Hand-over after the visit to the parcel depot

The customer runs light gravity conveyors, with cartons and totes pushed by hand or rolling downhill. They need a new source of unpowered conveyor rollers for frames they already own, both as new fit and as spares. Expect 100,000 a year in this one width.

What it must fit:
- Side rails are fixed 406.4 mm (16 in) apart. They are 3.2 mm thick steel channel with 25.4 mm flanges turned outward.
- Axle holes are round, 6.75 to 7.15 mm. Nothing may stand out past the flanges in use.
- New rollers sit among old ones at the same axle height, so the outside diameter must be 34.9 mm (1-3/8 in).

What they want:
- One person fits or removes a roller without tools and without loosening a rail. The push needed is 20 N at most.
- The heaviest tote is 45 kg and nearly fills the width. Three rollers always lie under it, but bottoms are uneven, so count on two carrying.
- Goods travel at up to 0.3 m/s.
- An empty 3 kg tote on three rollers must start by itself on a 3 degree slope.
- No more than 360 g per roller, because crews carry assembled sections about.
- Dry indoor use, 5 to 40 °C, with cardboard dust. One shift a day, and three years before a roller runs rough. They do not repair rollers; a bad one is replaced whole.

Price: they compare on price first. We need a works cost below 3 dollars, assembled.

Our side: we are a general metal-goods firm with welding, milling, turning, sawing and a press shop. We have regular subcontractors for heat treatment, plating, painting, plastics moulding and castings, and stockists for bar, tube, sheet, bearings, springs and fasteners.

**Design reasoning**

Two rollers share a 45 kg tote, so each carries 45 × 9.81 / 2 = 221 N. I size for 249 N, evenly spread, which puts 125 N on each end. At 0.3 m/s a 34.9 mm roller turns at 164 rpm, and I take 200 rpm as the top speed. The slope is the subtle requirement. A 3 kg tote on 3 degrees pulls with 1.5 N at a radius of 17.5 mm, and shared by three rollers that is about 9 N·mm each. Everything that drags must fit inside that.

**The shell and its 360 g**

The outside diameter is given, so material and wall are what I can choose. I take drawn 6063-T6 aluminium tube, 34.925 mm outside with a 1.3 mm wall, 392 mm long. That is 137 mm² × 392 mm, or 145 g. In steel the same tube adds about 275 g and the roller ends up near 600 g. A steel tube that met the mass limit could have a wall of only about 0.55 mm, with little left for a machined bearing seat. Bending does not decide it: 249 N spread over 383 mm between bearings gives 11,900 N·mm, and on a section modulus of 1,110 mm³ that is 11 MPa. The wall is there for the seats and for closing the ends.

**Getting a long axle between fixed rails**

The axle must reach through both rails, yet the roller must pass between them. A fixed axle with nuts or pins needs tools or a loosened rail. Two short sprung stubs would work, but each needs its own guide and spring inside the tube. One through axle that slides against one spring does the job with fewer pieces.

The axle is 6.35 mm drawn mild steel rod, 428.6 mm long, which enters the smallest hole with 0.4 mm to spare. The roller measures 403.2 mm over its hubs, leaving 1.6 mm to each rail. Each tip stands 12.7 mm out of its hub. With the roller hard against one rail, the other tip still reaches 9.5 mm past the rail's inner face.

To fit it, the far tip goes into its hole and a thumb presses the near tip flush with its hub, a stroke of 12.7 mm. The spring is 0.8 mm wire, 8.6 mm outside, with 12 active coils, so its rate is about 0.73 N/mm. Compressed from 36 to 28 mm at rest it gives 5.9 N, over five times the axle's weight. With the tip flush it gives 15 N. The coils close solid 3.3 mm further on.

The axle needs a stop and a spring seat. Cross-drilled pins would mean two holes and two more pieces. Instead a press pinches two pairs of ears out of the rod, 9 mm across. One pair stops on the near hub and the other carries the spring, whose far end rests on the far hub. Hubs, spring and axle all stand still, so no spring seat rubs.

From the middle of the rail to the ball row is 13.5 mm, so the axle's moment is 125 × 13.5 = 1,690 N·mm. That is 67 MPa in the round rod and about 78 MPa at the pinched section, against a yield of 235 MPa. The axle also bows, by about 1.1 degrees at each hub. I bore the hubs 6.6 mm: 0.25 mm of play over 13.2 mm of straight bore allows about the same angle, and the loose ball row takes any remainder.

**A bearing that can afford to be rough**

Plain bushes are cheapest. At a friction of 0.2 on a 3.2 mm radius under a 17.5 mm shell, though, they use up 2.1 of the 3 degrees before a soft carton loses anything. Ground ball bearings run easily, but two of them plus adapters to the tube sit badly with a 3 dollar roller. At this speed I do not need ground tracks. I make a pressed, unground bearing with a full row of bought balls and no cage.

The balls are 3.969 mm on a 15 mm circle. Eleven go in; twelve would need a pitch of 3.97 mm where the circle offers 3.88. The inner race is the hub, turned from 12.7 mm free-cutting bar with a groove of 2.3 mm radius and then case-hardened. It is drawn with 0.25 mm of play on the diameter to absorb the tolerances of pressed and hardened tracks.

For the outer track I could press the curve straight into the cup that sits in the tube. But the track must be hard, and the cup must stay soft so that it can be closed over its contents. So there are three pieces, all DC01: a soft housing, a hardened race half and a hardened flat washer. Two mirrored dished halves would put their seam where the radial load acts. I use one deep dome, 4.23 mm inside, over the flat washer. At nominal depth the ball meets the dome 10 degrees off the radial plane, so 125 N leans on the washer with only 125 × tan 10° = 22 N.

Housing and race half come from the same 1.2 mm strip. At 200,000 of each a year, drawing tools pay easily. They ask for one thickness, rounded corners and holes pierced after drawing. The dome's depth is restruck and held to ±0.1 mm, because the play depends on it. The race half presses into the housing 0.05 mm tight, and six dents over its rim hold it down.

A few drops of light oil go into each bearing. Grease or rubbing seals would eat into the 9 N·mm, so there is only a 0.5 mm gap round the hub.

**Holding steel cups in a thin tube**

A drawn bore varies too much for a press fit, so I bore each end from 32.33 to 32.55 mm, 10 mm deep, leaving 1.19 mm of wall. The housing is 32.63 mm, 0.08 mm tight, and at the tolerance limits still 0.02 mm before plating. At 40 °C the aluminium outgrows the steel by only 0.007 mm. The housing's flange lies on the tube end and sets the depth.

A press fit alone could creep outward under knocks. The last 3 mm of tube is therefore swaged in by 0.5 mm a side, into a neck already rolled in the housing. The swage need not grip; it only shuts the door. The flange matches the swaged end at 33.9 mm, so no rim catches a carton.

**Putting it together**

Each bearing is stacked in its housing, open side up: washer, hub, eleven balls, race half. The wall is then sized onto the rim, the neck rolled and the dents struck. The axle goes into the first bearing up to its ears, and the spring slides on from the other end. The tube passes over both and is pressed onto that bearing. The second bearing is threaded over the free tip and pressed home, which loads the spring. Both tube ends are swaged last.

**Check against the visit**

- Rails and holes: met; 403.2 mm between rails 406.4 mm apart, 6.35 mm axle in 6.75 mm holes.
- Tips inside the 25.4 mm flanges: met; 12.7 mm past the rail's inner face at worst.
- Diameter 34.9 mm: met, 34.925 mm.
- Fitting without tools, 20 N at most: met by calculation, 15 N.
- Removal without tools: to be tested. A thumb cannot follow the near tip through the 3.2 mm rail, so the far tip has to be pulled outward by hand.
- Load 221 N: met in tube and axle. The tube sees 11 MPa against a yield of about 170 MPa; the axle sees at most 87 MPa against 235 MPa, with the roller hard against the opposite rail. In the bearing, with all 125 N on one ball, I estimate 2,800 MPa on the hub's groove; to be tested.
- Speed 0.3 m/s: to be tested, at 200 rpm.
- Starting on 3 degrees: to be tested. I expect under 5 N·mm of the 9 available for the empty roller; the tote's weight adds some drag.
- Mass 360 g: met, about 325 g by adding up the pieces.
- Three years in dust at 5 to 40 °C: to be tested. The hardened tracks serve it; the open gap does not.
- Works cost below 3 dollars: not costed. The unground pressed bearings, shared strip gauge, stock tube and bar, and pinched ears serve it.

I accept all but one of these weak spots. The tube can be lifted about 0.5 mm on its axle, half in the balls and half in the hub bore, so an empty roller may rattle. Fine dust gets in, and that I do not accept yet: if the three-year test shows early roughness, the gap round the hub needs a non-rubbing shield. At full load the axle's bow uses up practically all the play in the hub bores. A swaged bearing cannot be replaced, which suits a customer who changes the whole roller.

design.py (build123d, millimetres) builds the pieces and their assembly, and ends with product, the parts list, where each made piece names the folder of its shop programs. Its other words: bodies: what moves as one, the first standing still; joins: how the copies of a body hold; joints: a tree, each at 0 in the pose drawn; stops: copies that meet at the end of a range; springs: their two ends; order: each copy with the way it comes from, and how far; show: about six seconds of the product at work; stands: false if it is held, hung or bolted down; mounted: what a wall, door or bench holds; set: formed after fitting; part_of: the larger machine; carries: the load of its use; yearly: how many are made in a year; spec: the ratings, loads, sizes and flows of such a product; turn: leaves its place by turning; fills: oil, gas, sand, potting or vacuum in a vessel, not drawn; tolerances: datums, sizes and fits that matter, by piece.

FILE: design.py
"""Aluminium gravity conveyor roller with two stamped ball bearings and a spring-retained axle."""
from math import acos, cos, degrees, radians, sin

from build123d import *


INCH = 25.4
BETWEEN_FRAMES = 16 * INCH
RAIL_GAP = 1.6  # hub nose to side rail
OVER_HUBS = BETWEEN_FRAMES - 2 * RAIL_GAP

# Tube: 1-3/8 in, its ends swaged onto the bearings
TUBE_D = 1.375 * INCH
TUBE_WALL = 1.3
TUBE_L = 392
TUBE_BORE = TUBE_D - 2 * TUBE_WALL
SEAT_D, SEAT_L = 32.55, 10
SWAGE_L, SWAGE_DEPTH, SWAGE_BLEND = 3, 0.5, 6
TUBE_EDGE = 0.3

# Balls: a full row of 5/32 in. They run in the dome of the race half, and lean back on the thrust washer
BALL_D, BALL_COUNT, BALL_CIRCLE = 3.969, 11, 15
BALL_PLAY = 0.25  # on the diameter and before plating, as the tracks are unground
TRACK_R, CONTACT_ANGLE = 2.3, 10  # the hub's groove has this radius too
TRACK_OFFSET = TRACK_R - BALL_D / 2
GROOVE_CIRCLE = BALL_CIRCLE + 2 * TRACK_OFFSET - BALL_PLAY  # through the centres of these two arcs
TRACK_CIRCLE = BALL_CIRCLE - 2 * TRACK_OFFSET * cos(radians(CONTACT_ANGLE))
DISH = BALL_D / 2 + TRACK_R - TRACK_OFFSET * sin(radians(CONTACT_ANGLE))
OIL_LITRES = 0.0001  # a few drops in each bearing

# Housing and race half, pressed from one gauge of strip; the race half seats on the washer, and that on the floor
SHEET = 1.2
SEAT_FIT, RACE_FIT = 0.08, 0.05  # interference before plating: housing in the tube, race half in the housing
HOUSING_D = SEAT_D + SEAT_FIT  # held by the ring die that closes the wall on the race half
HOUSING_BORE = HOUSING_D - 2 * SHEET
FLANGE_D, FLANGE_BEND, FLANGE_EDGE = TUBE_D - 2 * SWAGE_DEPTH, 0.5, 0.5  # flush with the swaged end
HOUSING_H, FLOOR_BEND, FLOOR_HOLE = 9.9, 0.8, 14
WASHER_D, WASHER_T = HOUSING_BORE - 2 * FLOOR_BEND, 0.8  # centred by the floor's corner
RACE_D = HOUSING_BORE + RACE_FIT
RACE_HOLE, RACE_BEND = 13.7, 0.8
RACE_H = DISH + SHEET
RACE_Z = SHEET + WASHER_T  # above the housing's underside
DENT_COUNT, DENT_START, DENT_R, DENT_DEPTH, DENT_RISE = 6, 38, 1.5, 0.5, 0.6

# Hub: the inner race
HUB_D, HUB_EDGE, NOSE_CHAMFER = 0.5 * INCH, 0.4, 0.7
HUB_L, HUB_BORE, BACK_CHAMFER = 14.3, 6.6, 0.4

# Axle: 1/4 in round, for rail holes of 17/64 to 9/32 in
AXLE_D, AXLE_L, AXLE_CHAMFER = 0.25 * INCH, 16.875 * INCH, 0.5
EAR_SPAN, EAR_L, EAR_T, PINCH_SPAN = 9, 4, 1.8, 3.7

# Compression spring
SPRING_D, SPRING_WIRE, SPRING_COILS = 8.6, 0.8, 12
SPRING_FREE, SPRING_FITTED = 36, 28

# Places along the axis, from the roller's middle
HOUSING_AT = TUBE_L / 2 + SHEET - HOUSING_H
BALLS_AT = HOUSING_AT + RACE_Z + BALL_D / 2
HUB_AT = OVER_HUBS / 2 - HUB_L
SPRING_AT = HUB_AT - SPRING_FITTED
GROOVE_Z = BALLS_AT - HUB_AT
STROKE = (AXLE_L - OVER_HUBS) / 2  # in use: until the pressed tip is flush with its hub
TRAVEL = SPRING_FITTED - (SPRING_COILS + 3) * SPRING_WIRE  # the last stop, beyond a thumb's reach: the spring is solid
AXIS_Z = TUBE_D / 2


def make_tube(swage=SWAGE_DEPTH):
    """The bored seats grip the housings; the ends are then swaged into the housings' necks."""
    inner, seat, outer, end = TUBE_BORE / 2, SEAT_D / 2, TUBE_D / 2, TUBE_L / 2
    blend = SWAGE_BLEND if swage else 0
    with BuildPart() as tube:
        with BuildSketch(Plane.XZ):
            with BuildLine():
                FilletPolyline(
                    (inner, 0), (inner, end - SEAT_L), (seat, end - SEAT_L), (seat, end - SWAGE_L), (seat - swage, end),
                    (outer - swage, end), (outer, end - SWAGE_L), (outer, 0),
                    radius=[0, 0, blend, FLANGE_BEND, TUBE_EDGE, blend])
                mirror(about=Plane.XZ)
            make_face()
        revolve(axis=Axis.Z)
    return tube.part


def make_cup(flange_d, hole_d, neck=0):
    """The drawn cup of the housing, with its mouth rolled in by neck."""
    outer, seat = HOUSING_D / 2, HOUSING_H - SHEET
    inner, neck_z = outer - SHEET, seat - SWAGE_L
    outside = [(hole_d / 2, 0), (outer, 0), (outer, neck_z), (outer - neck, seat), (flange_d / 2, seat)]
    inside = [(hole_d / 2, SHEET), (inner, SHEET), (inner, neck_z), (inner - neck * (1 + SHEET / SWAGE_L), HOUSING_H), (flange_d / 2, HOUSING_H)]
    blend = SWAGE_BLEND if neck else 0
    with BuildPart() as cup:
        with BuildSketch(Plane.XZ):
            with BuildLine():
                FilletPolyline(*outside, radius=[FLOOR_BEND + SHEET, blend, FLANGE_BEND])
                FilletPolyline(*inside, outside[-1], radius=[FLOOR_BEND, max(blend - SHEET, 0), FLANGE_BEND + SHEET, FLANGE_EDGE])
                Line(outside[0], inside[0])
            make_face()
        revolve(axis=Axis.Z)
    return cup.part


def make_bearing_housing():
    """With the race half pressed home, the wall is sized onto its rim, the neck is rolled, and last the dents are struck.
    The bearing is finished before it meets the tube, whose swage only closes into the neck."""
    rim = RACE_Z + SHEET
    dent_circle = HOUSING_BORE / 2 + DENT_R - DENT_DEPTH
    with BuildPart() as housing:
        with Locations((0, 0, rim + DENT_RISE)), PolarLocations(dent_circle, DENT_COUNT, DENT_START):
            Sphere(DENT_R)
        with Locations((0, 0, rim)):  # the dents flatten on the rim
            Cylinder(HOUSING_BORE / 2 + SHEET / 4, HOUSING_H, align=(Align.CENTER, Align.CENTER, Align.MIN), mode=Mode.INTERSECT)
        add(make_cup(FLANGE_D, FLOOR_HOLE, SWAGE_DEPTH))  # the neck lies under the tube
        with Locations((0, 0, rim + DENT_RISE)), PolarLocations(dent_circle + SHEET, DENT_COUNT, DENT_START):
            Sphere(DENT_R, mode=Mode.SUBTRACT)
    return housing.part


def make_thrust_washer():
    """The hard back of the outer track."""
    with BuildPart() as washer:
        with BuildSketch():
            Circle(WASHER_D / 2)
            Circle(RACE_HOLE / 2, mode=Mode.SUBTRACT)
        extrude(amount=WASHER_T)
    return washer.part


def make_race_half(rim_d=RACE_D, hole_d=RACE_HOLE):
    """The front of the outer track: a dome deep enough to take the whole radial load, and a rim that bears on the housing all round."""
    slope = degrees(acos(1 - DISH / (TRACK_R + SHEET + RACE_BEND)))
    crown = RACE_H - SHEET / 2
    with BuildPart() as race:
        with BuildSketch(Plane.XZ):
            with BuildLine():
                top = Line((hole_d / 2, crown), (TRACK_CIRCLE / 2, crown))
                track = JernArc(top @ 1, top % 1, TRACK_R + SHEET / 2, -slope)
                root = JernArc(track @ 1, track % 1, RACE_BEND + SHEET / 2, slope)
                Line(root @ 1, (rim_d / 2, SHEET / 2))
            trace(line_width=SHEET)
        revolve(axis=Axis.Z)
    return race.part


def make_hub():
    with BuildPart() as hub:
        Cylinder(HUB_D / 2, HUB_L, align=(Align.CENTER, Align.CENTER, Align.MIN))
        chamfer(hub.edges().filter_by(GeomType.CIRCLE), HUB_EDGE)
        Hole(HUB_BORE / 2)
        back, nose = hub.edges().filter_by(GeomType.CIRCLE).group_by(SortBy.RADIUS)[0].sort_by(Axis.Z)
        chamfer(back, BACK_CHAMFER)
        chamfer(nose, NOSE_CHAMFER)
        with Locations((0, 0, GROOVE_Z)):
            Torus(GROOVE_CIRCLE / 2, TRACK_R, mode=Mode.SUBTRACT)  # ball groove
    return hub.part


def make_ball():
    with BuildPart() as ball:
        Sphere(BALL_D / 2)
    return ball.part


def make_rod():
    with BuildPart() as rod:
        Cylinder(AXLE_D / 2, AXLE_L)
        chamfer(rod.edges().filter_by(GeomType.CIRCLE), AXLE_CHAMFER)
    return rod.part


def make_axle():
    """Two pairs of ears are pinched out of the rod: one stops on the near hub, one seats the spring."""
    with BuildPart() as axle:
        add(make_rod())
        with Locations((0, 0, HUB_AT - EAR_L / 2), (0, 0, EAR_L / 2 - SPRING_AT)):
            with GridLocations(PINCH_SPAN + AXLE_D, 0, 2, 1):
                Box(AXLE_D, AXLE_D, EAR_L, mode=Mode.SUBTRACT)
            Box(EAR_SPAN, EAR_T, EAR_L)
    return axle.part


def make_spring():
    with BuildPart() as spring:
        with BuildSketch():
            Circle(SPRING_D / 2)
            Circle(SPRING_D / 2 - SPRING_WIRE, mode=Mode.SUBTRACT)
        extrude(amount=SPRING_FITTED)
    return spring.part


if __name__ == "__main__":
    housing, washer, race, hub, ball = make_bearing_housing(), make_thrust_washer(), make_race_half(), make_hub(), make_ball()
    near = Pos(0, 0, AXIS_Z) * Rot(90, 0, 0)
    far = Pos(0, 0, AXIS_Z) * Rot(-90, 0, 0)
    ends = (near, far)
    row = PolarLocations(BALL_CIRCLE / 2, BALL_COUNT)
    assembly = Compound(children=[
        near * make_tube(),  # Tube-1
        near * make_axle(),  # Axle-1
        far * Pos(0, 0, SPRING_AT) * make_spring(),  # Spring-1
        *[end * Pos(0, 0, HOUSING_AT) * housing for end in ends],  # Bearing housing
        *[end * Pos(0, 0, HOUSING_AT + SHEET) * washer for end in ends],  # Thrust washer
        *[end * Pos(0, 0, HOUSING_AT + RACE_Z) * race for end in ends],  # Race half
        *[end * Pos(0, 0, HUB_AT) * hub for end in ends],  # Hub
        *[end * Pos(0, 0, BALLS_AT) * place * ball for end in ends for place in row],  # Ball
    ])


def bearing_steps(n, out):
    """Bearing n, whose nose points along y by the sign of out, is stacked in its housing from the open side."""
    angles = [radians(360 * k / BALL_COUNT) for k in range(BALL_COUNT)]
    above = {"from": [0, out, 0], "travel": 15}
    return {"group": f"bearing {n}", "steps": [
        {"put": [f"Bearing housing-{n}"]},
        {"put": [f"Thrust washer-{n}"], **above},
        {"put": [f"Hub-{n}"], **above},
        # The balls lie on the oiled washer; the flared mouth of the dome gathers them into the groove
        *[{"put": [f"Ball-{(n - 1) * BALL_COUNT + k + 1}"], "path": [[1.5 * cos(a), 0, -1.5 * out * sin(a)], [0, 15 * out, 0]]} for k, a in enumerate(angles)],
        {"put": [f"Race half-{n}"], **above}]}


product = {
    "name": "Aluminium gravity conveyor roller, 1-3/8 in, 16 in between frames",
    "yearly": 100000,
    "part_of": "gravity roller conveyor",
    "pieces": {
        "Tube": {"folder": "tube", "material": "aluminium 6063-T6", "finish": "aluminium", "set": True},
        "Axle": {"folder": "axle", "material": "mild steel S235", "finish": "blackened steel"},
        "Spring": {"folder": "spring", "material": "spring steel", "finish": "steel"},
        "Bearing housing": {"folder": "bearing_housing", "material": "steel DC01", "finish": "zinc steel", "set": True},
        "Race half": {"folder": "race_half", "material": "steel DC01", "finish": "zinc steel"},
        "Thrust washer": {"folder": "thrust_washer", "material": "steel DC01", "finish": "steel"},
        "Hub": {"folder": "hub", "material": "free-cutting steel 11SMnPb30", "finish": "zinc steel"},
        "Ball": {"bought": f"BALL {BALL_D}"},
    },
    "bodies": {
        # The hubs are not joined: each sits loose on the axle and is kept from turning by friction
        "hubs": ["Hub-1", "Hub-2", "Spring-1"],
        "axle": ["Axle-1"],
        # The balls are not fast to the shell: they roll, and go round at about 0.6 of its speed
        "shell": ["Tube-1", "Bearing housing-1", "Bearing housing-2", "Race half-1", "Race half-2", "Thrust washer-1", "Thrust washer-2",
                  *[f"Ball-{k + 1}" for k in range(2 * BALL_COUNT)]],
    },
    "joins": [
        *[["Tube-1", f"Bearing housing-{n}", how] for n in (1, 2) for how in ("press", "crimp")],
        *[[f"Bearing housing-{n}", f"Race half-{n}", how] for n in (1, 2) for how in ("stake", "press")],
    ],
    "joints": [
        {"name": "turn", "type": "hinge", "on": "hubs", "moves": "shell", "at": [0, 0, AXIS_Z], "axis": [0, 1, 0]},
        # The round axle can also turn in the hubs; friction in the rail holes keeps it still
        {"name": "press", "type": "slide", "on": "hubs", "moves": "axle", "at": [0, -HUB_AT, AXIS_Z], "axis": [0, 1, 0], "range": [0, TRAVEL]},
    ],
    "stops": [{"joint": "press", "at": 0, "between": ["Axle-1", "Hub-1"]}],
    "springs": [{"copy": "Spring-1", "from": ["axle", [0, SPRING_AT, AXIS_Z]], "to": ["hubs", [0, HUB_AT, AXIS_Z]]}],
    "order": [
        bearing_steps(1, -1),
        bearing_steps(2, 1),
        {"put": ["@bearing 1"]},
        {"put": ["Axle-1"], "from": [0, 1, 0], "travel": 35},
        {"put": ["Spring-1"], "from": [0, 1, 0], "travel": 60},
        {"put": ["Tube-1"], "from": [0, 1, 0], "travel": AXLE_L},
        {"put": ["@bearing 2"], "from": [0, 1, 0], "travel": 35},  # both tube ends are swaged only after this step
    ],
    "show": [
        {"move": {"press": STROKE}, "seconds": 1},
        {"move": {"press": 0}, "seconds": 0.6},
        {"move": {"turn": 1440}, "seconds": 4.4, "steady": True},
    ],
    "carries": [{"on": ["Tube-1"], "newtons": 249}],
    "fills": [{"in": f"Bearing housing-{n}", "of": "light mineral oil", "litres": OIL_LITRES} for n in (1, 2)],
    "stands": False,
    "mounted": ["Axle-1"],  # its tips only lie in the rail holes, and are free to slide
    "tolerances": {
        "Tube": {"features": [{"at": [SEAT_D / 2, 0, way * BALLS_AT], "size": "JS8"} for way in (1, -1)]},
        "Bearing housing": {"features": [{"at": [HOUSING_D / 2, 0, RACE_Z + SHEET / 2], "size": [-0.04, 0.04]},
                                         {"at": [HOUSING_BORE / 2, 0, RACE_Z + SHEET / 2], "size": [-0.05, 0.03]}]},
        "Race half": {"features": [{"at": [RACE_D / 2, 0, SHEET / 2], "size": [-0.02, 0.1]},
                                   {"at": [(RACE_HOLE + TRACK_CIRCLE) / 4, 0, DISH], "place": 0.1}]},
    },
    "spec": {"size": [TUBE_D, AXLE_L, TUBE_D], "grams": 318, "rpm": 200,
             "mates": [["Axle-1", "1/4 in round roller axle"]],
             "work": [{"drive": "press", "by": "finger", "out": "press", "travel": STROKE}]},  # the stroke in use
}
